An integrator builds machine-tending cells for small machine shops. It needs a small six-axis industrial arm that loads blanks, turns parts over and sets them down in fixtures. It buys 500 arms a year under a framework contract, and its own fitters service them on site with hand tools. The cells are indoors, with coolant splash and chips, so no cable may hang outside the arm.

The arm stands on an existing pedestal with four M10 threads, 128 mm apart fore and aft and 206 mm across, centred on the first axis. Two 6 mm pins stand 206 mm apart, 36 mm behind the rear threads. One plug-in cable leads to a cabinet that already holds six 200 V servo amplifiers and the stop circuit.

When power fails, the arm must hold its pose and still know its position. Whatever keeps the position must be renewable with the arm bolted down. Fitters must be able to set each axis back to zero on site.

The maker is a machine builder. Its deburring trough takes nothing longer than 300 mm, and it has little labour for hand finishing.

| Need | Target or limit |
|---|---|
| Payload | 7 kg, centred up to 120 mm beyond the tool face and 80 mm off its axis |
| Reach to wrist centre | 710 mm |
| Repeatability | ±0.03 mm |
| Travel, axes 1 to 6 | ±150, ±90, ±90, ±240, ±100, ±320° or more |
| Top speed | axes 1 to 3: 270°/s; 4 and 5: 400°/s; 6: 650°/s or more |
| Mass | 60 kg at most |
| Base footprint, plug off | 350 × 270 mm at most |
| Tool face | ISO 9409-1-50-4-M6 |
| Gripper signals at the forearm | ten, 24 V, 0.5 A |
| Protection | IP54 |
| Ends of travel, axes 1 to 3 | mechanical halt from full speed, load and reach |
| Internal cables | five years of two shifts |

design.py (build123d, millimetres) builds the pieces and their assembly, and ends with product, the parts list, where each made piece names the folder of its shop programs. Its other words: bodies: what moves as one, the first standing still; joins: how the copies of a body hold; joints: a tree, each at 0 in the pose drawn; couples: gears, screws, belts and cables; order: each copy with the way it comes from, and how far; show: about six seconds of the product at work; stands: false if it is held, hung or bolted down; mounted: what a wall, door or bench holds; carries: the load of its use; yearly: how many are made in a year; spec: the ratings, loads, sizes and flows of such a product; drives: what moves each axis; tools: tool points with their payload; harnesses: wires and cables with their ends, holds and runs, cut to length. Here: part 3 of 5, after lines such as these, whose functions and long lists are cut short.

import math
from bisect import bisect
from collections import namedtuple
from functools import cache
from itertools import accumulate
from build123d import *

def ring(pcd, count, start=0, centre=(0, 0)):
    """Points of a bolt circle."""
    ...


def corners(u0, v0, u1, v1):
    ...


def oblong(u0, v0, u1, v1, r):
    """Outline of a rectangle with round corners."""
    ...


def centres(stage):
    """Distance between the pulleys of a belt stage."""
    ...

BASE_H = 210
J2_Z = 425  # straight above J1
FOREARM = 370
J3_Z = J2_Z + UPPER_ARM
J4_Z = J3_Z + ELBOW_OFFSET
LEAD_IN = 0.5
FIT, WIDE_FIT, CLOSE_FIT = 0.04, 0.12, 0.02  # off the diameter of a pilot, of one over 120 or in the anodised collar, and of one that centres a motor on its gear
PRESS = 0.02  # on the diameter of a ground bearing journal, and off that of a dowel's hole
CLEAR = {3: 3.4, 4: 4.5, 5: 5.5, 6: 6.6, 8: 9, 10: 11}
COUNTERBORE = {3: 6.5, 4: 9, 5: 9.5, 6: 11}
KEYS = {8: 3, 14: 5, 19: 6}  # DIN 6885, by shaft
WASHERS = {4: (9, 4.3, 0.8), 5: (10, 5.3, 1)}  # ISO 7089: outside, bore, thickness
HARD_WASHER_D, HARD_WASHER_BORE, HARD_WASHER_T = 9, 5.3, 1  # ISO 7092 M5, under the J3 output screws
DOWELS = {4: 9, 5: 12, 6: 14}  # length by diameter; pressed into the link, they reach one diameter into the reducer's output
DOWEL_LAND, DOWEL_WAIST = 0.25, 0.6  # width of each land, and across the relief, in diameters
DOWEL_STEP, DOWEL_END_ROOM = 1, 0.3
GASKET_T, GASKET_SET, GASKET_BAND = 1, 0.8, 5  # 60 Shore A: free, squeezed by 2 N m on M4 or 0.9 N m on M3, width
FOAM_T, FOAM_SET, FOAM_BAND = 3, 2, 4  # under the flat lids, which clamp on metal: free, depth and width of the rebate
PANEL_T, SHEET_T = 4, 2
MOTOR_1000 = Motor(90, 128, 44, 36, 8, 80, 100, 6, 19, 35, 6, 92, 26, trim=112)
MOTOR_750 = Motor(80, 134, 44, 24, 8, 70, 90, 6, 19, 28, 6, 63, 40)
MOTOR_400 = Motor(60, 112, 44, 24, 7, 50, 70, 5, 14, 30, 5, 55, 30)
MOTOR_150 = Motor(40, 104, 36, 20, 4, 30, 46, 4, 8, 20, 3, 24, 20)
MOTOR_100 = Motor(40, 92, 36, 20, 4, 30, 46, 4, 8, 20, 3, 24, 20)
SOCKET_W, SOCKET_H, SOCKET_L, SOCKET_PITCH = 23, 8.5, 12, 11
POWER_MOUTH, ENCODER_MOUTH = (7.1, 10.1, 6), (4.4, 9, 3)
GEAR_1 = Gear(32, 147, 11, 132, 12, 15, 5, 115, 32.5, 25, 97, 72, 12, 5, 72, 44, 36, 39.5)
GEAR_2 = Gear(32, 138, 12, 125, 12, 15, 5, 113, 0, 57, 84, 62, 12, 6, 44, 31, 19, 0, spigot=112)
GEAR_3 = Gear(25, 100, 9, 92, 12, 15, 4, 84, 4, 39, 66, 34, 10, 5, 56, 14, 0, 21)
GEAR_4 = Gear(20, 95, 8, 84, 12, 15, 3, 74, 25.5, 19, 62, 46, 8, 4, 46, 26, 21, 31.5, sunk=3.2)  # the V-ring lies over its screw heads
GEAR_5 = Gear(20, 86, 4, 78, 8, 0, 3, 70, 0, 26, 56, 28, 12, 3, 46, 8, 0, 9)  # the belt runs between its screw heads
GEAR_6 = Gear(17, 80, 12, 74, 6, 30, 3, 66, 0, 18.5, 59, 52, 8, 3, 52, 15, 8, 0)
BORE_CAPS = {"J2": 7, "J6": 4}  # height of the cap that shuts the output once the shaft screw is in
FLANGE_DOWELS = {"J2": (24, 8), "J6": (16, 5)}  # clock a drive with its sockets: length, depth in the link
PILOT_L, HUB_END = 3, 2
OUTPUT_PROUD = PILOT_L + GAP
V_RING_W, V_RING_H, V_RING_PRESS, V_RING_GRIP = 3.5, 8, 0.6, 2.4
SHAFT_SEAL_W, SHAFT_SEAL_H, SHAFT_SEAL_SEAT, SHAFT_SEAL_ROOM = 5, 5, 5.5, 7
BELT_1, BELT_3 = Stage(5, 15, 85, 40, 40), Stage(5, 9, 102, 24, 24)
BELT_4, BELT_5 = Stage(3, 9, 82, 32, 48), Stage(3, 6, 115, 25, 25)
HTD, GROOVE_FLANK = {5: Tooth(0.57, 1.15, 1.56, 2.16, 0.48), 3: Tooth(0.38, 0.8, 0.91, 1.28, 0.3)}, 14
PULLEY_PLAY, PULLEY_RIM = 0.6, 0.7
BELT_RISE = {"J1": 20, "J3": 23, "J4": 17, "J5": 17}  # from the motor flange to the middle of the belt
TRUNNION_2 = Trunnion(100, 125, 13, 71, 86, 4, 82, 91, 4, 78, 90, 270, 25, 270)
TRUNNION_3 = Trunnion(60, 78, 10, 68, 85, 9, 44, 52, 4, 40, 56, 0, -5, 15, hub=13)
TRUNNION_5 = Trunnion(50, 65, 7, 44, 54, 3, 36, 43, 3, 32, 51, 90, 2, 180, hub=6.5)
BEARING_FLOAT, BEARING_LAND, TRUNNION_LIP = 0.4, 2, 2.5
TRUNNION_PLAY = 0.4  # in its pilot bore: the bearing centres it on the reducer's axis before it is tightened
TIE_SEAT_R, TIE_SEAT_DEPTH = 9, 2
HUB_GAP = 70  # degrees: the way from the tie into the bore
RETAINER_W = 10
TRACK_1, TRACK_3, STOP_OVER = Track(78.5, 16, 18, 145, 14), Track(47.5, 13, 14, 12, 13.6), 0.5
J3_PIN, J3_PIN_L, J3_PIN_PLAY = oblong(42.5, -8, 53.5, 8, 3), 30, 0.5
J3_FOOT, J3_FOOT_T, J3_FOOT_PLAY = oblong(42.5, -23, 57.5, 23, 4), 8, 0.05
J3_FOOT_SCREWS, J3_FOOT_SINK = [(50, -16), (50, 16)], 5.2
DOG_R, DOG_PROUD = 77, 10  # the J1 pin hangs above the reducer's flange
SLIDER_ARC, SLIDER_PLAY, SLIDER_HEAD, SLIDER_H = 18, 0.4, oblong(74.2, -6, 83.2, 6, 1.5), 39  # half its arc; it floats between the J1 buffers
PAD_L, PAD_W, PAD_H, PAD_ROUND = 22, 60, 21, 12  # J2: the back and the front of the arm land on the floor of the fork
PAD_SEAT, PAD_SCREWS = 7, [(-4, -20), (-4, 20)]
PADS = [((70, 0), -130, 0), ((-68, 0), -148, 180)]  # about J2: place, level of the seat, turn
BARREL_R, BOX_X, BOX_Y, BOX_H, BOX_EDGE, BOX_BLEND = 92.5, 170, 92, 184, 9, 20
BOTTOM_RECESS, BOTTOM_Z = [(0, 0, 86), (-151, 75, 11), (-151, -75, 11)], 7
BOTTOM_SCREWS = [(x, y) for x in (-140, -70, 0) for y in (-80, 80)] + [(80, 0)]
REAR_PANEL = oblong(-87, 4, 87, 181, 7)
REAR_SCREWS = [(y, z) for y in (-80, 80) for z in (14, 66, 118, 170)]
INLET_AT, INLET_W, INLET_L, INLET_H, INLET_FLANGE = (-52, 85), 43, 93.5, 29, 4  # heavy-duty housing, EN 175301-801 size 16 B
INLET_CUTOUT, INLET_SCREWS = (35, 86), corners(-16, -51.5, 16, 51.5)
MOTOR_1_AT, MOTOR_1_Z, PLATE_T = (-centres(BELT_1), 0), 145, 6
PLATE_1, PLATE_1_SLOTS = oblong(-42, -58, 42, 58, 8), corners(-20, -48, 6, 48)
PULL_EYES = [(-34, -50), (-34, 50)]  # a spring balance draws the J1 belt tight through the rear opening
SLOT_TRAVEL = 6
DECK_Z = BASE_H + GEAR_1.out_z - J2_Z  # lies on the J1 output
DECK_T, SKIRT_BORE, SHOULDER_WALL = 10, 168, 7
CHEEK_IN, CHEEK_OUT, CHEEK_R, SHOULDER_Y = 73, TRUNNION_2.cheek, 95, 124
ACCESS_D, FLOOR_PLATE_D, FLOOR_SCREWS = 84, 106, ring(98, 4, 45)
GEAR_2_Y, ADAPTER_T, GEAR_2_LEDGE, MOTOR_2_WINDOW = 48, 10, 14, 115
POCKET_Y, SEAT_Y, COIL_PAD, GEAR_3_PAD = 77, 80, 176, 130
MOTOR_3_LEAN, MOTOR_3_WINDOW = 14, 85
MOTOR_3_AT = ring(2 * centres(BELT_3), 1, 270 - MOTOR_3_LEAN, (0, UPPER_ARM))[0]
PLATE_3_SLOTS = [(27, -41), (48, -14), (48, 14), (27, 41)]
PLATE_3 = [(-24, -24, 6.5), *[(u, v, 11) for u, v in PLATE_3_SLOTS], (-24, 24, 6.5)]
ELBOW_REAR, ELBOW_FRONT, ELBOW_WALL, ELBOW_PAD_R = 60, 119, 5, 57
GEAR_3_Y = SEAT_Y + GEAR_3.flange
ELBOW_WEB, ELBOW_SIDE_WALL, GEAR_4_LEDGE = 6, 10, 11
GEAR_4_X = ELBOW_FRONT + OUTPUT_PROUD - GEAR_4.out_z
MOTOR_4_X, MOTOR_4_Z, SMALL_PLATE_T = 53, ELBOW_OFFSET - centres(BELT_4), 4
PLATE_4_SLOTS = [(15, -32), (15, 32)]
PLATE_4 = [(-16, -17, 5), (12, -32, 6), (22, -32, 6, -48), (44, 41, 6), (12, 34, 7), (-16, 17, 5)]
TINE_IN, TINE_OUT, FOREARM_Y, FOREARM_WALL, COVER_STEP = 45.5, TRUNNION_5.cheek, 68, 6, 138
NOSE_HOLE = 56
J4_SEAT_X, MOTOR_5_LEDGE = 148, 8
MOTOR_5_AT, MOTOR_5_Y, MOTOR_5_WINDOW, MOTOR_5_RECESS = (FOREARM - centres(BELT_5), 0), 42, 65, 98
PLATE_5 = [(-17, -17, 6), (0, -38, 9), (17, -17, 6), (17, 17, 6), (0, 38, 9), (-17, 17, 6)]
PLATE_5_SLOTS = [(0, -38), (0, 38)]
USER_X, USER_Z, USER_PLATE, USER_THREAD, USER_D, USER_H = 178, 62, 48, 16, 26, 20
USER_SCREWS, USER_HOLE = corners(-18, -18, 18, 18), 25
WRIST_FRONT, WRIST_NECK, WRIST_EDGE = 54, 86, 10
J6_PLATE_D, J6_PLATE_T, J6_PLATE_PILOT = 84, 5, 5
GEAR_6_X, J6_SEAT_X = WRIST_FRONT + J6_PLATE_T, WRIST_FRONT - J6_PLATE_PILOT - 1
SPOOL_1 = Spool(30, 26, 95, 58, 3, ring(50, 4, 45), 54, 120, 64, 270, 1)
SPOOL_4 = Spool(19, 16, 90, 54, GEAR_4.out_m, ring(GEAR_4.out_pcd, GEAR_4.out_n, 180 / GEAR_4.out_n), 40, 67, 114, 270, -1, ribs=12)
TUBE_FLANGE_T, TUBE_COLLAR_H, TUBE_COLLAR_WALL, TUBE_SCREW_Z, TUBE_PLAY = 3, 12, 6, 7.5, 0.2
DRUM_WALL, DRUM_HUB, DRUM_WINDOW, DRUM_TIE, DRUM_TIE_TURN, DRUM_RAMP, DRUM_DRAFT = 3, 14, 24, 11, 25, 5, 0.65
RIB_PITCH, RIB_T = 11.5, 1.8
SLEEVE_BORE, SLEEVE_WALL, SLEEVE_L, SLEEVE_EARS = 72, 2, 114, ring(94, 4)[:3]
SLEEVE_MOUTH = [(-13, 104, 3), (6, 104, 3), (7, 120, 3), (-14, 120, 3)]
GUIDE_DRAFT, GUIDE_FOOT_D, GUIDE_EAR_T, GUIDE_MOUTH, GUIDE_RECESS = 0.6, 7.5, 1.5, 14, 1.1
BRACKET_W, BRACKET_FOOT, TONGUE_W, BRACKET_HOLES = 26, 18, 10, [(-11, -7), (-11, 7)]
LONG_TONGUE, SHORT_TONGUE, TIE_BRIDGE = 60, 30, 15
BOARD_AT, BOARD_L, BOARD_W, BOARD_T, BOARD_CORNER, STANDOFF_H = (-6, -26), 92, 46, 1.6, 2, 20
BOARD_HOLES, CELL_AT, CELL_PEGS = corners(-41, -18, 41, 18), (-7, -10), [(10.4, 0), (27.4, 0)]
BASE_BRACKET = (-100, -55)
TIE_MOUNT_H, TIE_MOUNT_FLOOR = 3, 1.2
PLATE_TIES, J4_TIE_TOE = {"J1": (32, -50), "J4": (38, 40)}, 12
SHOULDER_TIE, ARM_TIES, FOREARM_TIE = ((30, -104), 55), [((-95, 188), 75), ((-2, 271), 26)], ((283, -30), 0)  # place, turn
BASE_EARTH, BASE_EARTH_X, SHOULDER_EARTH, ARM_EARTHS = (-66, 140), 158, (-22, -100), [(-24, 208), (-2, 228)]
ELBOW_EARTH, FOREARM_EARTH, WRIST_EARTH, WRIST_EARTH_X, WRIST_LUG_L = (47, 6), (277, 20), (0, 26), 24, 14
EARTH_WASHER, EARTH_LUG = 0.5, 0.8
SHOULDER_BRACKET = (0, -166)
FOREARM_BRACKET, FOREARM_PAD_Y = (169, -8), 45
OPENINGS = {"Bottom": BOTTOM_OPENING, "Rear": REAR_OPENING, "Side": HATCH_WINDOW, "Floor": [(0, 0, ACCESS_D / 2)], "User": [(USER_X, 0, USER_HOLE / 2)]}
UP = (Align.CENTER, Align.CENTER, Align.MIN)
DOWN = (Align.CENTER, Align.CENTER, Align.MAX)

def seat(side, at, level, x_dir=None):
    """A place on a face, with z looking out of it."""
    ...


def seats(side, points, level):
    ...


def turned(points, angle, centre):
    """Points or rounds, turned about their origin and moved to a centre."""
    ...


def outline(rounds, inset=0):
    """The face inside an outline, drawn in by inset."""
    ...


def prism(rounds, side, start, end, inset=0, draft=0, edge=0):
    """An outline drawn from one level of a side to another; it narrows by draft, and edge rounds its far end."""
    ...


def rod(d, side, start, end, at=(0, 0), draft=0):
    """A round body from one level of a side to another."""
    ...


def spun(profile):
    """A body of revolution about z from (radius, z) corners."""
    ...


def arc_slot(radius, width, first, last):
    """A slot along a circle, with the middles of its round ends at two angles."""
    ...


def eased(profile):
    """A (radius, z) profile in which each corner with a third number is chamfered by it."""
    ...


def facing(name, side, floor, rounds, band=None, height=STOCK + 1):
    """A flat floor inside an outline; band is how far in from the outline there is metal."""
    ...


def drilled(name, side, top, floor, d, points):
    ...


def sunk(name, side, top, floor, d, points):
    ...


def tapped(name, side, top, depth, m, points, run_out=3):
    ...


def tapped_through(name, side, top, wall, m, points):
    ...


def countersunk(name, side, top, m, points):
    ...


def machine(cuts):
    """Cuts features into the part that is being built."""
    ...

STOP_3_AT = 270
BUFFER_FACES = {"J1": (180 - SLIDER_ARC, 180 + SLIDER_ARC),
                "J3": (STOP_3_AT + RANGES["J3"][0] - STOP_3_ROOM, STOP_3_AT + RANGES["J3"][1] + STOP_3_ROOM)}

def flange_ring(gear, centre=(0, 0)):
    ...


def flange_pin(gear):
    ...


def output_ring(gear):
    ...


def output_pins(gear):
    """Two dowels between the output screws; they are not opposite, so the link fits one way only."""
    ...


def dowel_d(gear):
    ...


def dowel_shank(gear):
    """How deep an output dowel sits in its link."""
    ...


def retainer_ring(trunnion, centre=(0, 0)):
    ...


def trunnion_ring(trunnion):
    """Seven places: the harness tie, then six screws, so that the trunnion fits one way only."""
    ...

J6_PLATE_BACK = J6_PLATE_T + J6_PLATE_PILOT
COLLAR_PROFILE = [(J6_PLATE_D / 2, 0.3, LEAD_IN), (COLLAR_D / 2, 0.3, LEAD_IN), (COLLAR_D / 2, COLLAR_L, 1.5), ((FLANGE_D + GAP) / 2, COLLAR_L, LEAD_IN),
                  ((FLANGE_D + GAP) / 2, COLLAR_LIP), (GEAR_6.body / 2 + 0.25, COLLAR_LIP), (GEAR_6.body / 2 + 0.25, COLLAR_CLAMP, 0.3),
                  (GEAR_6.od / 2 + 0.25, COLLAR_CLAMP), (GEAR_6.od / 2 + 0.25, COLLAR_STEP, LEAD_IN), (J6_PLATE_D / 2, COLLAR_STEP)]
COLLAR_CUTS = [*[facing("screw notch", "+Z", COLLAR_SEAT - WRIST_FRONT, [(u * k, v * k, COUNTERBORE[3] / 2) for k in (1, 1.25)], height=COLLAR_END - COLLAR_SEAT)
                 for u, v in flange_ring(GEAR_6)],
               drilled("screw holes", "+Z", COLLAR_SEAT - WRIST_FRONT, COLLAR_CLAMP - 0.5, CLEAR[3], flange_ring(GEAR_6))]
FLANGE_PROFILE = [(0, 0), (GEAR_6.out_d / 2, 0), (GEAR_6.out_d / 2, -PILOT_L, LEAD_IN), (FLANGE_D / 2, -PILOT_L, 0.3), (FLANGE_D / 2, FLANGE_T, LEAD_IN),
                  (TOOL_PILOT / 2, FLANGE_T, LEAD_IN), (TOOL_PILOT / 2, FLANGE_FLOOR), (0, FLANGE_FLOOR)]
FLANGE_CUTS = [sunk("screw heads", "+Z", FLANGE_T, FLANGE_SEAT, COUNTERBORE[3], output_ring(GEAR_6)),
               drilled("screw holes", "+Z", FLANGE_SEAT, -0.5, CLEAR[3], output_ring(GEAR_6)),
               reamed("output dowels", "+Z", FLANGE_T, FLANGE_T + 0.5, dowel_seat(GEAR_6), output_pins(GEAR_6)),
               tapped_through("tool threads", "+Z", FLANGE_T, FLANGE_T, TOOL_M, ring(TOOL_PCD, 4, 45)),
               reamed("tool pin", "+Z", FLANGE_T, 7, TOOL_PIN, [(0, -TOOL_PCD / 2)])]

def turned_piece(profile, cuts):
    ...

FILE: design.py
def make_collar():
    return turned_piece(COLLAR_PROFILE, COLLAR_CUTS)


def make_tool_flange():
    return turned_piece(FLANGE_PROFILE, FLANGE_CUTS)


def trunnion_top(t):
    return t.gap + t.width + TRUNNION_LIP


def trunnion_screw_seat(t):
    """The button heads lie sunk, as the harness sweeps over them."""
    return trunnion_top(t) - 0.6 * t.m


def trunnion_form(t):
    """Profile and holes of a trunnion: pilot, journal and lip round a bore that the harness passes with its plugs on."""
    top, journal, pilot = trunnion_top(t), (t.d + PRESS) / 2, (t.pilot - TRUNNION_PLAY) / 2
    tie, *screws = trunnion_ring(t)
    mouth, gap = [(t.bore / 2, top, 1.5)], []
    if t.hub:
        hub = t.pcd / 2 - t.m - 0.5
        mouth = [(hub, top), (hub, top + t.hub, LEAD_IN), (t.bore / 2, top + t.hub, LEAD_IN)]
        gap = [facing("gap in the hub", "+Z", top, [(*at, TIE_SEAT_R) for at in (tie, *ring(t.pcd, 1, t.tie + HUB_GAP))], height=t.hub)]
    profile = [(t.bore / 2, -PILOT_L, 0.8), (pilot, -PILOT_L, LEAD_IN), (pilot, 0), (journal, 0, LEAD_IN), (journal, top - TRUNNION_LIP),
               (t.d / 2 + 2, top - TRUNNION_LIP), (t.d / 2 + 2, top, 0.3), *mouth]
    return profile, [*gap, sunk("screw heads", "+Z", top, trunnion_screw_seat(t), 2 * t.m, screws),
                     drilled("screw holes", "+Z", trunnion_screw_seat(t), -0.5, CLEAR[t.m], screws),
                     facing("tie mount seat", "+Z", top - TIE_SEAT_DEPTH, [(*tie, TIE_SEAT_R)], height=TIE_SEAT_DEPTH),
                     tapped("tie mount", "+Z", top - TIE_SEAT_DEPTH, 6, 3, [tie])]


def make_trunnion(t):
    return turned_piece(*trunnion_form(t))


def retainer_top(t):
    """Flush with the trunnion."""
    return t.seat + trunnion_top(t) - t.cheek


def retainer_form(t):
    """Profile and holes of the ring that shuts a support bearing in."""
    top, land, rim = retainer_top(t), t.od / 2 - BEARING_LAND, t.od / 2 + RETAINER_W
    recess = top - TRUNNION_LIP + BEARING_FLOAT
    profile = [(t.od / 2 + 1.2, 0), (rim, 0, 0.2), (rim, top, 0.3), (land, top, LEAD_IN), (land, recess), (t.od / 2 + 0.2, recess)]
    return profile, [drilled("screw holes", "+Z", top, -0.5, CLEAR[3], retainer_ring(t)), countersunk("screw heads", "+Z", top, 3, retainer_ring(t))]


def make_retainer(t):
    return turned_piece(*retainer_form(t))


def tube_collar_form(spool):
    """Profile and holes of the collar that holds a cable tube; it lies on its link at z = 0."""
    inside, hub, rim = (spool.d + TUBE_PLAY) / 2, spool.d / 2 + TUBE_COLLAR_WALL, spool.flange / 2
    profile = [(inside, -TUBE_COLLAR_H, LEAD_IN), (hub, -TUBE_COLLAR_H, 1), (hub, -TUBE_FLANGE_T), (rim, -TUBE_FLANGE_T, 0.3), (rim, 0, 0.3), (inside, 0, LEAD_IN)]
    return profile, [drilled("screw holes", "+Z", 0, -TUBE_FLANGE_T - 0.5, CLEAR[spool.m], spool.holes),
                     tapped_through("set screw", "-Y", hub, TUBE_COLLAR_WALL, 4, [(0, -TUBE_SCREW_Z)])]


def make_tube_collar(spool):
    return turned_piece(*tube_collar_form(spool))


def tube_ends(spool):
    return -spool.reach - DRUM_HUB, TUBE_COLLAR_H


def tube_cuts(spool):
    return [drilled("seat of the set screw", "+Y", spool.d / 2, spool.bore / 2 - 1, 2, [(0, TUBE_SCREW_Z)])]


def make_cable_tube(spool):
    """Lines the spinning bore of a reducer."""
    low, high = tube_ends(spool)
    return turned_piece(corners(spool.bore / 2, low, spool.d / 2, high), tube_cuts(spool))


def drum_cores(spool):
    """(radius, z) corners of the seat for the tube with the pocket round it, and of the hollow behind them."""
    lean, end, inside, hub = math.tan(math.radians(DRUM_DRAFT)), spool.length + DRUM_WALL, spool.drum / 2 - DRUM_WALL, spool.d / 2 + DRUM_WALL
    seat_r, bore, mouth = (spool.d + FIT) / 2, spool.bore / 2, DRUM_HUB + DRUM_WALL
    taper, flare = lean * DRUM_HUB, DRUM_RAMP + 2
    return ([(0, 1), (inside + flare, 1), (inside + flare, 0), (inside, -flare), (inside - taper / 2, -DRUM_HUB), (hub + taper, -DRUM_HUB),
             (hub, 0), (seat_r + taper, 0), (seat_r, -DRUM_HUB), (0, -DRUM_HUB)],
            eased([(0, -DRUM_HUB), (bore, -DRUM_HUB), (bore + lean * DRUM_WALL, -mouth, 2), (inside - lean * end / 2, -mouth),
                   (inside + lean * end / 4, flare - end), (inside + flare, -end), (0, -end)]))


def drum_rib(spool, k):
    """Half a turn of the rib that winds up from the tie. It is straight across the drum, so that each half of the mould draws off it."""
    core, rim, hand = spool.drum / 2, spool.guard / 2, (-1) ** k
    low = DRUM_TIE - spool.length + RIB_PITCH * ((270 - DRUM_TIE_TURN) / 360 + k / 2)
    middle = [(hand * y, low + rise * RIB_PITCH / 2) for y, rise in ((rim + 2, 0), (core - 1, 0), (1 - core, 1), (-rim - 2, 1))]
    with BuildPart() as rib:
        with BuildSketch(Plane.YZ):
            Polygon(*[(y, z + hand * RIB_T / 2) for y, z in middle], *[(y, z - hand * RIB_T / 2) for y, z in middle[::-1]], align=None)
        extrude(amount=rim + 1, taper=DRUM_DRAFT)
        add(spun(corners(core - 0.5, -spool.length, rim, 0)), rotation=(0, 0, 180), mode=Mode.INTERSECT)
    return rib.part.mirror(Plane.YZ) if hand > 0 else rib.part


def make_cable_drum(spool):
    """A bobbin on the end of the tube. The harness comes out through its window, is tied, and lies in loose coils between the flanges."""
    core, rim, end, ramp = spool.drum / 2, spool.guard / 2, spool.length + DRUM_WALL, DRUM_WALL + DRUM_RAMP
    near, far = sorted((-spool.hand, spool.hand * rim))
    tie = -spool.hand * core * math.sin(math.radians(DRUM_TIE_TURN))
    between = oblong(-spool.guard, -spool.length, spool.guard, -DRUM_WALL, 4)
    with BuildPart() as drum:
        Cylinder(rim, end, align=DOWN)
        add([prism(between, side, 0, rim + 1, draft=-DRUM_DRAFT) for side in ("-X", "+X")], mode=Mode.SUBTRACT)
        add(spun([(0, 0), (core + ramp, 0), (core, -ramp), (core, ramp - end), (core + ramp, -end), (0, -end)]), rotation=(0, 0, 180))
        for k in range(spool.ribs):
            add(drum_rib(spool, k))
        add([spun(profile) for profile in drum_cores(spool)], rotation=(0, 0, 180), mode=Mode.SUBTRACT)
        window = oblong(near, 0.5 - spool.length, far, DRUM_WINDOW - spool.length, 4)
        add(prism(window, "+X", core + ramp, 0, draft=DRUM_DRAFT), mode=Mode.SUBTRACT)
        add([rod(3.5, "+X", core - 2 * DRUM_WALL, core + ramp, (tie, DRUM_TIE + z - spool.length)) for z in (-7, 7)], mode=Mode.SUBTRACT)
    return drum.part


def sleeve_core():
    return rod(SLEEVE_BORE, "+Z", 0, SLEEVE_L, draft=GUIDE_DRAFT)


def make_cable_sleeve():
    """Keeps the J4 coil off the motor, the screw heads and the casting. Its ears lie on z = 0; its mouth slides over the laid harness."""
    with BuildPart() as sleeve:
        add(rod(SLEEVE_BORE + 2 * SLEEVE_WALL, "+Z", 0, SLEEVE_L, draft=GUIDE_DRAFT))
        add([prism([(0, 0, 22), (*at, 4.5)], "+Z", 0, SLEEVE_WALL) for at in SLEEVE_EARS])
        add(sleeve_core(), mode=Mode.SUBTRACT)
        fillet(sleeve.faces().sort_by(Axis.Z)[-1].inner_wires()[0].edges(), 1.2)
        add(prism(SLEEVE_MOUTH, "-X", 0, SLEEVE_BORE), mode=Mode.SUBTRACT)
        with Locations(*SLEEVE_EARS):
            Hole(CLEAR[3] / 2)
    return sleeve.part


def guide_skin(guide):
    return prism(guide.rim, "+Z", 0, guide.height, 0, GUIDE_DRAFT, guide.edge + guide.wall)


def guide_hub(guide, inset=0):
    """The hub that hangs from the roof of a hood, or the hollow in it."""
    return prism([(0, 0, guide.hub / 2)], "+Z", guide.height, GUIDE_MOUTH + inset, inset, GUIDE_DRAFT, guide.edge - inset)

def guide_mouth(guide):
    return prism([(*at, GUIDE_MOUTH / 2) for at in guide.mouth], "+Z", 0, min(guide.height - guide.wall - 1, GUIDE_MOUTH), draft=5, edge=2)


def guide_room(guide):
    """The room of the coil, with its mouth."""
    roof = guide.height - guide.wall
    with BuildPart() as room:
        add(prism(guide.rim, "+Z", 0, roof, guide.wall, GUIDE_DRAFT, guide.edge))
        add(guide_mouth(guide) & guide_skin(guide))
        if guide.hub:
            add(guide_hub(guide), mode=Mode.SUBTRACT)
    return room.part


def make_cable_guide(guide, t):
    """A hood between the coil and the castings. Its rim lies on the retainer at z = 0, and its feet on the cheek."""
    with BuildPart() as hood:
        add(guide_skin(guide))
        add([prism([(*guide.rim[1][:2], 9), (*at, GUIDE_FOOT_D / 2 + 0.5)], "+Z", 0, GUIDE_EAR_T) for at in guide.feet])
        add([rod(GUIDE_FOOT_D, "+Z", 0, -retainer_top(t), at, 1) for at in guide.feet])
        add(guide_room(guide), mode=Mode.SUBTRACT)
        if guide.hub:
            add(guide_hub(guide, guide.wall), mode=Mode.SUBTRACT)
        with Locations(*guide.feet):
            Hole(CLEAR[3] / 2)
    return hood.part


def tip_radius(stage, teeth):
    return round(teeth * stage.pitch / (2 * math.pi) - HTD[stage.pitch].land, 2)


@cache
def toothed(stage, teeth):
    """Section of an HTD pulley: round grooves with flared flanks, and rounded tips."""
    tooth, tip = HTD[stage.pitch], tip_radius(stage, teeth)
    root, flare = tip - tooth.groove_depth + tooth.groove_r, stage.pitch / 3
    with BuildSketch() as wheel:
        Circle(tip)
        with PolarLocations(0, teeth):
            add(outline([(root, 0, tooth.groove_r), (root + flare, 0, tooth.groove_r + flare * math.sin(math.radians(GROOVE_FLANK)))]), mode=Mode.SUBTRACT)
        fillet([v for v in wheel.vertices() if math.hypot(v.X, v.Y) > tip - 0.001], tooth.tip_r)
    return wheel.face()


def ring_pulley_back(stage):
    return PILOT_L - stage.width - 2


def ring_pulley_form(stage, gear, end):
    """Profile and holes of a pulley that is bolted to the input end of a hollow reducer."""
    low, rim, inside = ring_pulley_back(stage), tip_radius(stage, stage.driven) + 1, gear.bore / 2
    profile = [(inside, low), (rim, low), (rim, PILOT_L), (end.d / 2, PILOT_L, LEAD_IN), (end.d / 2, 0), (inside, 0, 0.3)]
    return profile, [drilled("screw holes", "+Z", 0, low - 0.5, CLEAR[end.m], ring(end.pcd, 6))]


def make_ring_pulley(stage, gear, end):
    """Turned from toothed pulley bar."""
    with BuildPart() as pulley:
        extrude(toothed(stage, stage.driven), 2 * stage.width, both=True)
        add(turned_piece(*ring_pulley_form(stage, gear, end)), mode=Mode.INTERSECT)
    return pulley.part


# ======== Stops


def sector(radius, width, first, last):
    """A piece of a ring between two angles."""
    with BuildSketch() as piece:
        Circle(radius + width / 2)
        Circle(radius - width / 2, mode=Mode.SUBTRACT)
        Polygon((0, 0), *[ring(4 * radius, 1, turn)[0] for turn in (first, last)], align=None, mode=Mode.INTERSECT)
    return piece.face()


def slider_foot():
    with BuildSketch() as foot:
        add(sector(TRACK_1.radius, TRACK_1.width - SLIDER_PLAY, -SLIDER_ARC, SLIDER_ARC))
        fillet(foot.vertices(), 1)
    return foot.face()


def make_stop_slider():
    """Its foot runs in the track of the base, under the edge of the reducer's flange; the shoulder's pin meets its head."""
    with BuildPart() as slider:
        extrude(slider_foot(), TRACK_1.depth - SLIDER_PLAY)
        extrude(outline(SLIDER_HEAD), SLIDER_H)
    return slider.part


J3_PIN_CUTS = [sunk("screw heads", "-Z", 0, -J3_FOOT_SINK, COUNTERBORE[5], J3_FOOT_SCREWS),
               drilled("screw holes", "-Z", -J3_FOOT_SINK, -J3_FOOT_T - 0.5, CLEAR[5], J3_FOOT_SCREWS)]


def make_j3_stop_pin():
    """It reaches through the fork into the track of the elbow."""
    with BuildPart() as pin:
        extrude(outline(J3_FOOT), J3_FOOT_T)
        extrude(outline(J3_PIN), J3_PIN_L)
        machine(J3_PIN_CUTS)
    return pin.part


@cache
def make_buffer(track):
    """Its flat end, on x, takes the blow; its round end lies in the end of the track."""
    with BuildPart() as buffer:
        with BuildSketch():
            add(arc_slot(track.radius, track.width - 0.2, -track.buffer, track.buffer))
            split(bisect_by=Plane.XZ, keep=Keep.BOTTOM)
        extrude(amount=track.height, taper=1)
    return buffer.part


@cache
def make_stop_pad():
    """The arm lands on its rounded edge."""
    with BuildPart() as pad:
        add(prism(oblong(-PAD_L / 2, -PAD_W / 2, PAD_L / 2, PAD_W / 2, 6.5), "+Z", 0, PAD_H, draft=1))
        with BuildSketch(Plane.XZ) as side:
            Polygon(*corners(-PAD_L, 0, PAD_L / 2, PAD_H), align=None)
            fillet(side.vertices().sort_by(Axis((0, 0, 0), (1, 1, 0)))[-1], PAD_ROUND)
        extrude(amount=PAD_W, both=True, mode=Mode.INTERSECT)
        add([rod(d, "+Z", PAD_H, floor, at, 1) for at in PAD_SCREWS for d, floor in ((11, PAD_SEAT), (6, 0))], mode=Mode.SUBTRACT)
    return pad.part


# ======== Sheet pieces


def plate(rounds, thickness, holes=(), slots=(), windows=(), cuts=()):
    """A flat piece; holes and slots are (diameter, points), windows are outlines."""
    with BuildPart() as piece:
        with BuildSketch():
            add(outline(rounds))
            for d, points in holes:
                with Locations(*points):
                    Circle(d / 2, mode=Mode.SUBTRACT)
            for d, points in slots:
                with Locations(*points):
                    SlotCenterToCenter(SLOT_TRAVEL, d, mode=Mode.SUBTRACT)
            for window in windows:
                add(outline(window), mode=Mode.SUBTRACT)
        extrude(amount=thickness)
        machine(cuts)
    return piece.part


def threads_through(name, thickness, m, points):
    return tapped_through(name, "+Z", thickness, thickness, m, points)


BASE_BRACKET_SCREWS = turned(BRACKET_HOLES, -90, BASE_BRACKET)
STANDOFFS = turned(BOARD_HOLES, 0, BOARD_AT)
BOTTOM_COVER_CUTS = [threads_through("brackets and standoffs", PANEL_T, 3, BASE_BRACKET_SCREWS + STANDOFFS)]
REAR_PANEL_CUTS = [threads_through("connector screws", PANEL_T, 4, turned(INLET_SCREWS, 0, INLET_AT))]
Mount = namedtuple("Mount", "motor rounds thickness slots m")
MOUNTS = {"J1": Mount(MOTOR_750, PLATE_1, PLATE_T, PLATE_1_SLOTS, 5), "J3": Mount(MOTOR_400, PLATE_3, PLATE_T, PLATE_3_SLOTS, 4),
          "J4": Mount(MOTOR_150, PLATE_4, SMALL_PLATE_T, PLATE_4_SLOTS, 4), "J5": Mount(MOTOR_150, PLATE_5, SMALL_PLATE_T, PLATE_5_SLOTS, 4)}


def make_bottom_cover():
    return plate([(u, v, r - 0.5) for u, v, r in BOTTOM_RECESS], PANEL_T, [(CLEAR[4], BOTTOM_SCREWS)], cuts=BOTTOM_COVER_CUTS)


def make_rear_panel():
    w, h = INLET_CUTOUT
    return plate(REAR_PANEL, PANEL_T, [(CLEAR[4], REAR_SCREWS)], windows=[turned(oblong(-w / 2, -h / 2, w / 2, h / 2, 2), 0, INLET_AT)], cuts=REAR_PANEL_CUTS)


def make_floor_plate():
    return plate([(0, 0, FLOOR_PLATE_D / 2)], SHEET_T, [(CLEAR[3], FLOOR_SCREWS)])


def make_user_plate():
    half = USER_PLATE / 2
    return plate(oblong(-half, -half, half, half, 5), SHEET_T, [(CLEAR[3], USER_SCREWS), (USER_THREAD + 0.3, [(0, 0)])])


def motor_plate_cuts(joint):
    mount = MOUNTS[joint]
    cuts = [threads_through("motor screws", mount.thickness, mount.motor.m, ring(mount.motor.pcd, 4, 45))]
    if joint in PLATE_TIES:
        cuts.append(threads_through("tie mount", mount.thickness, 3, [PLATE_TIES[joint]]))
    return cuts


def make_motor_plate(joint):
    """The plate slides along x, away from the driven pulley, to tension the belt."""
    mount = MOUNTS[joint]
    holes = [(mount.motor.pilot + 0.4, [(0, 0)])] + [(6, PULL_EYES)] * (joint == "J1")
    return plate(mount.rounds, mount.thickness, holes, [(CLEAR[mount.m], mount.slots)], cuts=motor_plate_cuts(joint))


def make_gasket(rim, m, screws):
    with BuildPart() as gasket:
        with BuildSketch(mode=Mode.PRIVATE) as window:
            add(outline(rim, 0.5 + GASKET_BAND))
            with Locations(*screws):
                Circle(m + 3, mode=Mode.SUBTRACT)
            offset(amount=-2)
            offset(amount=2)
        with BuildSketch():
            add(outline(rim, 0.5))
            add(window.sketch, mode=Mode.SUBTRACT)
            with Locations(*screws):
                Circle(m / 2 + 0.1, mode=Mode.SUBTRACT)
        extrude(amount=GASKET_T)
    return gasket.part


def make_foam_gasket(lid):
    """A frame that lies in the rebate round an opening."""
    return plate([(u, v, r + FOAM_BAND - 0.3) for u, v, r in OPENINGS[lid]], FOAM_T, windows=[OPENINGS[lid]])


def bracket_blank(tip):
    """Foot and tongue, with a head and a bridge for cable ties, laid flat; the tongue ends at tip."""
    with BuildSketch() as blank:
        add(outline(oblong(-BRACKET_FOOT, -BRACKET_W / 2, -5, BRACKET_W / 2, 2)))
        Polygon(*corners(-6, -TONGUE_W / 2, tip - 1, TONGUE_W / 2), align=None)
        add(outline(oblong(tip - 4, -TONGUE_W / 2 - 2, tip, TONGUE_W / 2 + 2, 1.5)))
        with Locations(*BRACKET_HOLES):
            Circle(CLEAR[3] / 2, mode=Mode.SUBTRACT)
        if tip > SHORT_TONGUE:
            with Locations((tip - TIE_BRIDGE - 4, 0), (tip - TIE_BRIDGE + 4, 0)):
                Circle(2, mode=Mode.SUBTRACT)
    return blank.sketch


@cache
def make_cable_bracket(height):
    """The foot lies on z = 0; the tongue rises at x = 0 from a bend of one thickness' radius."""
    t, blank = SHEET_T, bracket_blank(height)
    with BuildPart() as bracket:
        with BuildSketch():
            add(blank)
            split(bisect_by=Plane.YZ.offset(-t), keep=Keep.BOTTOM)
        extrude(amount=t)
        with BuildSketch(Plane.XZ):
            with Locations((-t, 2 * t)):
                Circle(2 * t)
                Circle(t, mode=Mode.SUBTRACT)
                Rectangle(3 * t, 3 * t, align=(Align.MIN, Align.MAX), mode=Mode.INTERSECT)
        extrude(amount=TONGUE_W / 2, both=True)
        with BuildSketch(Plane((t, 0, 0), (0, 0, 1), (-1, 0, 0))):
            add(blank)
            split(bisect_by=Plane.YZ.offset(2 * t))
        extrude(amount=t)
    return bracket.part


def make_junction_board():
    return plate(oblong(-BOARD_L / 2, -BOARD_W / 2, BOARD_L / 2, BOARD_W / 2, BOARD_CORNER), BOARD_T, [(3.2, BOARD_HOLES + turned(CELL_PEGS, 0, CELL_AT))])


# ======== Moulded rubber pieces, at their free size: (radius, z) corners, round the section

PLUG_NECK, PLUG_BARB = NOSE_HOLE / 2 + 0.7, 1.5
PLUG_PROFILE = [(0, -1), (PLUG_NECK - 2.5, -1), (PLUG_NECK - 2.3, -FOREARM_WALL - 3), (PLUG_NECK - 1, -FOREARM_WALL - 3), (PLUG_NECK + PLUG_BARB, -FOREARM_WALL - 0.8),
                (PLUG_NECK, -FOREARM_WALL), (PLUG_NECK, 0), (PLUG_NECK + 2, 0), (PLUG_NECK + 1, 1.5), (0, 1.5)]


def make_nose_plug():
    """Shuts the hole through which the J4 output screws are driven."""
    return spun(PLUG_PROFILE)


def seal_profile(gear):
    """V-ring: it is stretched over the reducer's housing, and its lip bears on the face of the next link, at z = 0."""
    r = (gear.body - V_RING_GRIP) / 2
    out = r + V_RING_W
    return [(r, 2 - V_RING_H), (r + 1, -V_RING_H), (out, -V_RING_H), (out, -2.4), (r + 1.5, -2.4), (r + 1.5, -1.6),
            (out + 0.4, V_RING_PRESS - 0.6), (out - 0.2, V_RING_PRESS), (r, -1.4)]


def make_joint_seal(gear):
    return spun(seal_profile(gear))


# ======== Bought pieces


@cache
def make_screw(standard, m, length):
    """ISO 4762 cap screw, ISO 7380 button head screw, ISO 10642 countersunk screw or ISO 4026 set screw."""
    head_d, head_h, key = {"ISO4762": ({3: 5.5, 4: 7, 5: 8.5, 6: 10}.get(m), m, {3: 2.5, 4: 3, 5: 4, 6: 5}.get(m)),
                           "ISO7380": (min(1.9 * m, 14), 0.55 * m, {3: 2, 4: 2.5, 5: 3, 8: 5}.get(m)),
                           "ISO10642": (0, 0, m / 2 + 0.5), "ISO4026": (0, 0, m / 2)}[standard]
    with BuildPart() as screw:
        Cylinder(m / 2, length, align=DOWN)
        if standard == "ISO10642":
            Cone(m / 2, 1.12 * m, 0.62 * m, align=DOWN)
        if head_d:
            Cylinder(head_d / 2, head_h, align=UP)
            fillet(screw.edges().sort_by(Axis.Z)[-1], head_h * (0.85 if standard == "ISO7380" else 0.1))
        with BuildSketch(Plane.XY.offset(head_h)):
            RegularPolygon(key / 2, 6, major_radius=False)
        extrude(amount=-0.6 * key, mode=Mode.SUBTRACT)
    return screw.part


@cache
def make_pin(d, length):
    """Stop pin and bore caps."""
    with BuildPart() as pin:
        Cylinder(d / 2, length, align=UP)
        chamfer(pin.edges().filter_by(GeomType.CIRCLE), 0.4)
    return pin.part


@cache
def make_dowel(d, length, shank, step):
    """Locating pin: a round shank of d + step from z = 0, then a diamond head whose lands look along y."""
    head, land, waist = (d - FIT) / 2, DOWEL_LAND * d / 2, DOWEL_WAIST * d / 2
    tip = math.sqrt(head**2 - land**2) * waist / (waist - land)
    with BuildPart() as dowel:
        add(spun(eased([(0, 0), ((d + step) / 2, 0, 0.4), ((d + step) / 2, shank), (head, shank), (head, length, LEAD_IN), (0, length)])))
        with BuildSketch(Plane.XY.offset(shank)):
            Circle(d)
            Polygon((waist, 0), (0, tip), (-waist, 0), (0, -tip), align=None, mode=Mode.SUBTRACT)
        extrude(amount=length - shank, mode=Mode.SUBTRACT)
    return dowel.part


@cache
def make_washer(m):
    outside, hole, thickness = WASHERS[m]
    return plate([(0, 0, outside / 2)], thickness, [(hole, [(0, 0)])])


@cache
def make_hard_washer():
    return plate([(0, 0, HARD_WASHER_D / 2)], HARD_WASHER_T, [(HARD_WASHER_BORE, [(0, 0)])])


def socket_mouth(motor, hand):
    return motor.socket_r + SOCKET_H / 2, hand * SOCKET_PITCH / 2, -motor.socket - SOCKET_L


@cache
def make_motor(motor):
    """Stator, brake and encoder in one case; the flange lies under z = 0 and both sockets on +x."""
    with BuildPart() as case:
        with BuildSketch():
            RectangleRounded(motor.size, motor.size, motor.size / 16)
            if motor.trim:
                Circle(motor.trim / 2, mode=Mode.INTERSECT)
        extrude(amount=motor.cap_l - motor.length)
        with BuildSketch(Plane.XY.offset(-motor.flange)):  # room for the screws and their driver
            with PolarLocations(motor.pcd / 2 + 10, 4, 45):
                SlotCenterToCenter(20, 2 * motor.m)
        extrude(amount=-motor.length, mode=Mode.SUBTRACT)
        with BuildSketch(Plane.XY.offset(-0.55 * motor.length)):  # seam of the brake
            Rectangle(motor.size + 1, motor.size + 1)
            Rectangle(motor.size - 1, motor.size - 1, mode=Mode.SUBTRACT)
        extrude(amount=1, mode=Mode.SUBTRACT)
        Cylinder(motor.cap_d / 2, motor.length, align=DOWN)
        Cylinder((motor.pilot - FIT) / 2, 2.5, align=UP)
        with Locations((motor.socket_r, 0, -motor.socket)):
            Box(2 * SOCKET_H, SOCKET_W, SOCKET_L, align=DOWN)
        for hand, mouth in ((1, POWER_MOUTH), (-1, ENCODER_MOUTH)):
            with Locations(socket_mouth(motor, hand)):
                Box(*mouth, align=UP, mode=Mode.SUBTRACT)
        with PolarLocations(motor.pcd / 2, 4, 45):
            Hole(motor.m / 2 + 0.15)
        Cylinder(motor.shaft / 2 + 0.05, motor.length, mode=Mode.SUBTRACT)
        with Locations((0, 0, -motor.flange)):
            Cylinder(motor.size / 4 + 0.4, 0.4 * motor.length + 0.2, align=DOWN, mode=Mode.SUBTRACT)
    return case.part


def keyed(d, key, play=0):
    """Section of a shaft with its key on +x."""
    with BuildSketch() as shaft:
        Circle(d / 2)
        Rectangle(d / 2 + 0.4 * key + play, key, align=(Align.MIN, Align.CENTER))
    return shaft.sketch


def end_thread(motor):
    return 5 if motor.shaft > 10 else 3


@cache
def make_rotor(motor):
    with BuildPart() as rotor:
        with Locations((0, 0, motor.shaft_l)):
            Cylinder(motor.shaft / 2, motor.shaft_l + motor.length / 2 - 0.5, align=DOWN)
        with Locations((0, 0, -motor.flange - 0.1)):
            Cylinder(motor.size / 4, 0.4 * motor.length, align=DOWN)
        extrude(Plane.XY.offset(motor.shaft_l) * keyed(motor.shaft, motor.key), -0.5 * motor.shaft_l)
        with Locations((0, 0, motor.shaft_l)):
            Hole(end_thread(motor) / 2, 2.5 * end_thread(motor))
    return rotor.part


def gear_inside(gear):
    """Radius of the flexspline, where its teeth begin and end, and where the output disc begins."""
    low = 2 - gear.depth
    return 1.27 * gear.size, low, low + 0.35 * gear.size, gear.out_z - 2.5 * gear.out_m - 2


def make_reducer_housing(gear):
    """Flange, circular spline and the outer ring of the crossed roller bearing."""
    cup, low, teeth, disc = gear_inside(gear)
    body, top, inside, race = (gear.body - FIT) / 2, gear.out_z - OUTPUT_PROUD, gear.shaft / 2 + 0.05, gear.out_d / 2 + 0.05
    rear = [(body, -gear.depth, 0.8), (body, 0)] if gear.depth else []
    rim = (gear.od - FIT) / 2
    with BuildPart() as housing:
        add(spun(eased([(inside, -gear.depth), *rear, (rim, 0, 0.3), (rim, gear.flange, 0.3), (body, gear.flange), (body, top, 2), (race, top),
                        (race, disc - 0.1), (cup + 1, disc - 0.1), (cup + 1, teeth), (cup + 0.1, teeth), (cup + 0.1, low), (inside, low)])))
        with Locations(*flange_ring(gear)):
            Hole(CLEAR[gear.m] / 2)
        if gear.sunk:
            machine([sunk("screw heads", "+Z", gear.flange, gear.flange - gear.sunk, 2 * gear.m, flange_ring(gear))])
        if gear.spigot:
            add(spun(corners(gear.spigot / 2 - 6, 0, gear.spigot / 2, PILOT_L + 0.5)), mode=Mode.SUBTRACT)
        if not gear.end:
            with Locations(*flange_pin(gear)):
                Hole(gear.m / 2)
    return housing.part


def make_reducer_output(gear):
    """Output disc with the flexspline."""
    cup, low, _, disc = gear_inside(gear)
    inside, outside = gear.shaft / 2 + 0.5, (gear.out_d - FIT) / 2
    with BuildPart() as output:
        add(spun(eased([(inside, disc), (cup - 0.6, disc), (cup - 0.6, low + 0.5), (cup, low + 0.5), (cup, disc), (outside, disc),
                        (outside, gear.out_z, LEAD_IN), (inside, gear.out_z)])))
        with Locations(*seats("+Z", output_ring(gear), gear.out_z)):
            Hole(gear.out_m / 2, 2.5 * gear.out_m)
        with Locations(*seats("+Z", output_pins(gear), gear.out_z)):
            Hole(dowel_d(gear) / 2, dowel_d(gear) + DOWEL_END_ROOM)
    return output.part


def make_reducer_input(gear, hollow=None, motor=None, tip=0):
    """Wave generator: on a hollow shaft, on a keyed shaft of its own, or with an Oldham hub for a motor shaft that ends at tip."""
    cup, low, teeth, _ = gear_inside(gear)
    with BuildPart() as generator:
        add(rod(2 * cup - 1.4, "+Z", low + 0.1, teeth))
        if hollow:
            add([rod(gear.shaft, "+Z", -gear.end, gear.out_z - 1), rod(hollow.d - FIT, "+Z", -gear.end, -gear.depth - 0.1)])
            chamfer(generator.edges().sort_by(Axis.Z)[0], LEAD_IN)
            Hole(gear.bore / 2)
            with Locations(*seats("-Z", ring(hollow.pcd, 6), gear.end)):
                Hole(hollow.m / 2, 1.65 * hollow.m)
        elif motor:
            add(rod(gear.shaft, "+Z", 0.5, tip + HUB_END))
            extrude(keyed(motor.shaft, motor.key, 0.2), tip, mode=Mode.SUBTRACT)
            Hole(CLEAR[end_thread(motor)] / 2)
        else:
            add(rod(gear.shaft, "+Z", -gear.end, teeth))
            extrude(Plane.XY.offset(-gear.end) * keyed(gear.shaft, KEYS[gear.shaft]), gear.end - gear.depth - 1.5)
    return generator.part


def set_screw_size(shaft):
    return (5, 6) if shaft > 10 else (3, 3)


@cache
def make_pulley(stage, teeth, shaft, flanged=True):
    """Timing pulley about z = 0, keyed on +x, with a set screw on +y. Only the motor's has flanges: the belt slides onto the other."""
    tip, half = tip_radius(stage, teeth), stage.width / 2 + PULLEY_PLAY
    with BuildPart() as pulley:
        extrude(toothed(stage, teeth), half + PULLEY_RIM, both=True)
        if flanged:
            add([rod(2 * tip + 4, side, half, half + PULLEY_RIM) for side in ("+Z", "-Z")])
        extrude(keyed(shaft, KEYS[shaft], 0.2), 2 * half, both=True, mode=Mode.SUBTRACT)
        add(rod(set_screw_size(shaft)[0], "+Y", 0, tip + 1), mode=Mode.SUBTRACT)
    return pulley.part


def belt_layout(stage):
    """Pitch radii of driver and driven pulley, the slant of the belt's runs, and their length."""
    r1, r2 = (n * stage.pitch / (2 * math.pi) for n in (stage.driver, stage.driven))
    slant = math.asin((r1 - r2) / centres(stage))
    return r1, r2, slant, centres(stage) * math.cos(slant)


def make_belt(stage):
    """The driver turns about the origin, the driven pulley further along x."""
    (r1, r2, slant, run), span, tooth = belt_layout(stage), centres(stage), HTD[stage.pitch]
    wrap = r2 * (math.pi - 2 * slant)

    def point(s, depth):
        upper, lower = min(s, run), min(max(s - run - wrap, 0), run)
        turn = math.pi / 2 - slant - min(max(s - run, 0), wrap) / r2 - max(s - 2 * run - wrap, 0) / r1
        x, r, on = (0, r1, upper) if s < run else (span, r2, lower) if s < 2 * run + wrap else (0, r1, 0)
        r -= tooth.land + depth
        return x + r * math.cos(turn) + on * math.sin(turn), r * math.sin(turn) - on * math.cos(turn)

    half = [(0.36, 0.9), (0.84, 0.58), (1.06, 0)]  # of a round tooth, in facets
    flanks = [(hand * u * tooth.groove_r, depth * tooth.groove_depth) for hand in (-1, 1) for u, depth in half[::hand]]
    teeth = [point((k + 0.5) * stage.pitch + u, depth) for k in range(stage.teeth) for u, depth in flanks]
    with BuildPart() as belt:
        with BuildSketch(Plane.XY.offset(-stage.width / 2)):
            add(outline([(0, 0, r1 + tooth.back), (span, 0, r2 + tooth.back)]))
            Polygon(*teeth[::-1], align=None, mode=Mode.SUBTRACT)
        extrude(amount=stage.width)
    return belt.part


def make_shaft_seal(gear):
    """Rubber-covered steel case with a sprung lip; its open side lies on z = 0."""
    lip, out, high = (gear.body - FIT) / 2, gear.body / 2 + SHAFT_SEAL_W + 0.1, SHAFT_SEAL_H
    return spun(eased([(out - 1.5, 0), (out, 0, LEAD_IN), (out, high, 0.3), (lip + 1, high), (lip - 0.3, 1.5), (lip + 0.6, 0.6), (lip + 2, 0.6),
                       (lip + 2, high - 1.5), (out - 1.5, high - 1.5)]))


def make_bearing_ring(t, outer):
    """A ring of a sealed thin section ball bearing; the outer one carries the seals."""
    split_at = t.d / 2 + (t.od - t.d) / 6
    inside, outside = (split_at + 0.05, t.od / 2) if outer else (t.d / 2, split_at)
    return spun(eased([(r, z, LEAD_IN) for r, z in corners(inside, 0, outside, t.width)]))


@cache
def make_tie_mount():
    with BuildPart() as mount:
        Box(14, 9, TIE_MOUNT_H, align=UP)
        with Locations((0, 0, TIE_MOUNT_H)):
            CounterBoreHole(CLEAR[3] / 2, 3.1, TIE_MOUNT_H - TIE_MOUNT_FLOOR)
        with Locations((-5, 0, TIE_MOUNT_H / 2), (5, 0, TIE_MOUNT_H / 2)):
            Box(2.8, 9, 1.4, mode=Mode.SUBTRACT)
    return mount.part


@cache
def make_earth_washer():
    with BuildPart() as washer:
        with BuildSketch():
            Circle(4)
            Circle(2.15, mode=Mode.SUBTRACT)
            with PolarLocations(4, 11):
                Rectangle(1.8, 0.5, mode=Mode.SUBTRACT)
        extrude(amount=EARTH_WASHER)
    return washer.part


@cache
def make_standoff():
    with BuildPart() as standoff:
        with BuildSketch():
            RegularPolygon(2.75, 6, major_radius=False)
        extrude(amount=STANDOFF_H)
        Cylinder(1.5, 5, align=DOWN)
        with Locations((0, 0, STANDOFF_H)):
            Hole(1.5, 6)
    return standoff.part


def make_main_connector():
    """Bulkhead housing with its crimp insert and the studs for the plug's locking lever."""
    w, h = INLET_CUTOUT
    with BuildPart() as housing:
        with BuildSketch():
            RectangleRounded(INLET_W, INLET_L + 20, 4)
            with Locations(*INLET_SCREWS):
                Circle(CLEAR[4] / 2, mode=Mode.SUBTRACT)
        extrude(amount=INLET_FLANGE)
        with BuildSketch():
            RectangleRounded(INLET_W, INLET_L, 4)
        extrude(amount=INLET_H)
        with BuildSketch(Plane.XY.offset(INLET_H)):
            RectangleRounded(w + 1, h, 2)
            Rectangle(w - 6, h - 12, mode=Mode.SUBTRACT)
            with GridLocations(4.4, 5.4, 6, 12):
                Circle(1.1)
        extrude(amount=-12, mode=Mode.SUBTRACT)
        Box(w - 3, h - 6, PANEL_T, align=DOWN)
        add(rod(8, "+X", -INLET_W / 2 - 4, INLET_W / 2 + 4, (0, INLET_H / 2)))
    return housing.part


def make_user_connector():
    return spun(eased([(0, -8), (USER_THREAD / 2, -8), (USER_THREAD / 2, 0), (USER_D / 2 + 2, 0), (USER_D / 2 + 2, 4, LEAD_IN), (USER_D / 2 - 1, 4),
                       (USER_D / 2 - 1, 12), (USER_D / 2, 12), (USER_D / 2, USER_H, 1), (USER_D / 2 - 3, USER_H), (USER_D / 2 - 3, USER_H - 2), (0, USER_H - 2)]))


def make_user_nut():
    with BuildPart() as nut:
        with BuildSketch():
            RegularPolygon(9.5, 6, major_radius=False)
            Circle(USER_THREAD / 2, mode=Mode.SUBTRACT)
        extrude(amount=-3)
    return nut.part


# ======== Where the pieces lie

AT_J2, AT_J3, AT_J4, AT_J5 = Pos(0, 0, J2_Z), Pos(0, 0, J3_Z), Pos(0, 0, J4_Z), Pos(FOREARM, 0, J4_Z)
AXIS = (0, 0)
OVER = Rot(180, 0, 0)
ARM_BELT_WAY = (math.sin(math.radians(MOTOR_3_LEAN)), 0, math.cos(math.radians(MOTOR_3_LEAN)))

GEARS = {"J1": GEAR_1, "J2": GEAR_2, "J3": GEAR_3, "J4": GEAR_4, "J5": GEAR_5, "J6": GEAR_6}
MOTORS = {"J1": MOTOR_750, "J2": MOTOR_1000, "J3": MOTOR_400, "J4": MOTOR_150, "J5": MOTOR_150, "J6": MOTOR_100}
STAGES = {"J1": BELT_1, "J3": BELT_3, "J4": BELT_4, "J5": BELT_5}
TRUNNIONS = {"J2": TRUNNION_2, "J3": TRUNNION_3, "J5": TRUNNION_5}
SPOOLS = {"J1": SPOOL_1, "J4": SPOOL_4}

REDUCER = {"J1": seat("+Z", AXIS, BASE_H), "J2": AT_J2 * seat("+Y", AXIS, GEAR_2_Y), "J3": AT_J3 * seat("-Y", AXIS, -GEAR_3_Y),
           "J4": AT_J4 * seat("+X", AXIS, GEAR_4_X), "J5": AT_J5 * seat("-Y", AXIS, -TINE_OUT), "J6": AT_J5 * seat("+X", AXIS, GEAR_6_X)}
MOTOR_FACE = {"J1": seat("+Z", MOTOR_1_AT, MOTOR_1_Z), "J2": REDUCER["J2"] * Pos(Z=-ADAPTER_T),
              "J3": AT_J2 * seat("+Y", MOTOR_3_AT, SEAT_Y, ARM_BELT_WAY), "J4": AT_J3 * seat("+X", (0, MOTOR_4_Z), MOTOR_4_X, (0, 0, 1)),
              "J5": AT_J4 * seat("+Y", MOTOR_5_AT, MOTOR_5_Y), "J6": REDUCER["J6"] * Pos(Z=-J6_PLATE_BACK)}
SEAL = {joint: REDUCER[joint] * Pos(Z=gear.out_z - PILOT_L) for joint, gear in GEARS.items() if joint in ("J1", "J2", "J4")}
SHAFT_SEAL = {joint: at * seat("+Y", AXIS, TRUNNIONS[joint].seat - SHAFT_SEAL_SEAT) for joint, at in {"J3": AT_J3, "J5": AT_J5}.items()}
SOCKET_TURN = {"J1": 0, "J2": -90, "J3": 90, "J4": 90, "J5": 180, "J6": -90}
MOTOR = {joint: place * Rot(Z=SOCKET_TURN[joint]) for joint, place in MOTOR_FACE.items()}
BELT = {joint: MOTOR_FACE[joint] * Pos(Z=rise) for joint, rise in BELT_RISE.items()}
SHAFT_TIP = {"J2": MOTOR_1000.shaft_l - ADAPTER_T, "J6": MOTOR_100.shaft_l - J6_PLATE_BACK}
BORE_CAP = {joint: REDUCER[joint] * Pos(Z=GEARS[joint].out_z - height - 0.2) for joint, height in BORE_CAPS.items()}
FLANGE_DOWEL = {joint: REDUCER[joint] * Pos(*flange_pin(GEARS[joint])[0], -between - FLANGE_DOWELS[joint][1])
                for joint, between in (("J2", ADAPTER_T), ("J6", J6_PLATE_T))}


def in_mesh(joint):
    """The turns of driver and driven pulley that put their grooves under the belt's teeth."""
    r1, r2, slant, run = belt_layout(STAGES[joint])
    half = STAGES[joint].pitch / 2
    return [Rot(Z=90 + math.degrees(turn - slant)) for turn in (half / r1, (run - half) / r2)]


ROTOR = {joint: place * in_mesh(joint)[0] if joint in STAGES else place for joint, place in MOTOR_FACE.items()}
DRIVER = {joint: BELT[joint] * in_mesh(joint)[0] for joint in STAGES}
DRIVEN = {joint: BELT[joint] * Pos(centres(stage), 0) * in_mesh(joint)[1] for joint, stage in STAGES.items()}
INPUT = {joint: Location(REDUCER[joint].position, (DRIVEN[joint] * (OVER if joint in TRUNNIONS else Rot())).orientation) for joint in STAGES}
RING_PULLEY = {joint: INPUT[joint] * Pos(Z=-GEARS[joint].end) for joint in ("J1", "J4")}
TRUNNION = {joint: at * seat("-Y", AXIS, TRUNNIONS[joint].seat) for joint, at in {"J2": AT_J2, "J3": AT_J3, "J5": AT_J5}.items()}
BEARING = {joint: TRUNNION[joint] * Pos(Z=t.gap) for joint, t in TRUNNIONS.items()}
RETAINER = {joint: TRUNNION[joint] * Pos(Z=t.cheek - t.seat) for joint, t in TRUNNIONS.items()}
STOP = {"J1": AT_J2 * Pos(DOG_R, 0, DECK_Z - PILOT_L - DOG_PROUD), "J3": RETAINER["J3"] * Rot(Z=STOP_3_AT) * OVER}
GUIDE = {**{joint: TRUNNION[joint] * Pos(Z=trunnion_top(TRUNNIONS[joint])) for joint in ("J3", "J5")}, "J4": AT_J4 * seat("+X", AXIS, -ELBOW_REAR - SLEEVE_WALL)}
PAD = [AT_J2 * Pos(*at, level) * Rot(Z=turn) for at, level, turn in PADS]
EARTH = {"Base": ("base", seat("-X", BASE_EARTH, BASE_EARTH_X)), "Shoulder": ("shoulder", AT_J2 * seat("-Y", SHOULDER_EARTH, CHEEK_OUT)),
         "Lower arm": ("upper arm", AT_J2 * seat("-Y", ARM_EARTHS[0], TRUNNION_3.cheek)), "Upper arm": ("upper arm", AT_J2 * seat("-Y", ARM_EARTHS[1], TRUNNION_3.cheek)),
         "Elbow": ("elbow", AT_J3 * seat("-X", ELBOW_EARTH, ELBOW_REAR)), "Forearm": ("forearm", AT_J4 * seat("-Y", FOREARM_EARTH, TINE_OUT)),
         "Wrist": ("wrist", AT_J5 * seat("+X", WRIST_EARTH, WRIST_EARTH_X))}  # body, place

ELBOW_CAP = AT_J3 * Pos(X=-GASKET_SET)
HUB = AT_J2 * seat("+Y", AXIS, CHEEK_OUT)
TUBE = {"J1": AT_J2 * Pos(Z=DECK_Z + DECK_T), "J4": AT_J4 * seat("+X", AXIS, J4_SEAT_X, (0, 0, 1))}
DRUM = {joint: TUBE[joint] * Pos(Z=-spool.reach) * Rot(Z=spool.tie) for joint, spool in SPOOLS.items()}
J3_WASHERS = [REDUCER["J3"] * Pos(*at, GEAR_3.out_z + ELBOW_WEB - HARD_WASHER_T) for at in output_ring(GEAR_3)]
WRIST_FACE = AT_J5 * seat("+X", AXIS, WRIST_FRONT)
TOOL_FLANGE = REDUCER["J6"] * Pos(Z=GEAR_6.out_z)
INLET = seat("-X", INLET_AT, BOX_X + PANEL_T)
USER = AT_J4 * Pos(USER_X, 0, USER_Z)
BOARD = Pos(*BOARD_AT, BOTTOM_Z + STANDOFF_H)
BRACKET = {"inlet": Pos(*BASE_BRACKET, BOTTOM_Z) * Rot(Z=-90),
           "shoulder": AT_J2 * seat("+Y", SHOULDER_BRACKET, -CHEEK_OUT - SHEET_T, (0, 0, 1)),
           "forearm": AT_J4 * seat("-Y", FOREARM_BRACKET, -FOREARM_PAD_Y, (0, 0, 1))}


def cheek_tie(origin, tie, level):
    return origin * seat("-Y", tie[0], level) * Rot(Z=tie[1])


def trunnion_tie(joint):
    t = TRUNNIONS[joint]
    return TRUNNION[joint] * Pos(*trunnion_ring(t)[0], trunnion_top(t) - TIE_SEAT_DEPTH) * Rot(Z=t.tie + 90 + t.toe)


TIE_MOUNT = {  # body, place; the harness runs along x
    "J1 plate": ("base", MOTOR_FACE["J1"] * Pos(*PLATE_TIES["J1"]) * OVER), "Shoulder": ("shoulder", cheek_tie(AT_J2, SHOULDER_TIE, CHEEK_OUT)),
    "J2 trunnion": ("upper arm", trunnion_tie("J2")), "Lower arm": ("upper arm", cheek_tie(AT_J2, ARM_TIES[0], TRUNNION_3.cheek)),
    "Upper arm": ("upper arm", cheek_tie(AT_J2, ARM_TIES[1], TRUNNION_3.cheek)), "J3 trunnion": ("elbow", trunnion_tie("J3")),
    "J4 plate": ("elbow", MOTOR_FACE["J4"] * Pos(*PLATE_TIES["J4"]) * OVER * Rot(Z=J4_TIE_TOE)), "Forearm": ("forearm", cheek_tie(AT_J4, FOREARM_TIE, TINE_OUT)),
    "J5 trunnion": ("wrist", trunnion_tie("J5"))}


def buffers(joint, face, track):
    """Both buffers of a track, one of them turned over."""
    first, last = BUFFER_FACES[joint]
    return [face * Pos(Z=-track.depth) * Rot(Z=last), face * Pos(Z=track.height - track.depth) * Rot(Z=first) * OVER]


def output_dowels(joint):
    """Each is turned so that its lands lie on the pin circle."""
    gear = GEARS[joint]
    dowel = make_dowel(dowel_d(gear), DOWELS[dowel_d(gear)], dowel_shank(gear), -DOWEL_STEP)
    return [REDUCER[joint] * Pos(u, v, gear.out_z + dowel_shank(gear)) * Rot(Z=math.degrees(math.atan2(v, u))) * OVER * dowel for u, v in output_pins(gear)]


def bore_cap(joint):
    return make_pin(GEARS[joint].shaft + 1.1, BORE_CAPS[joint])
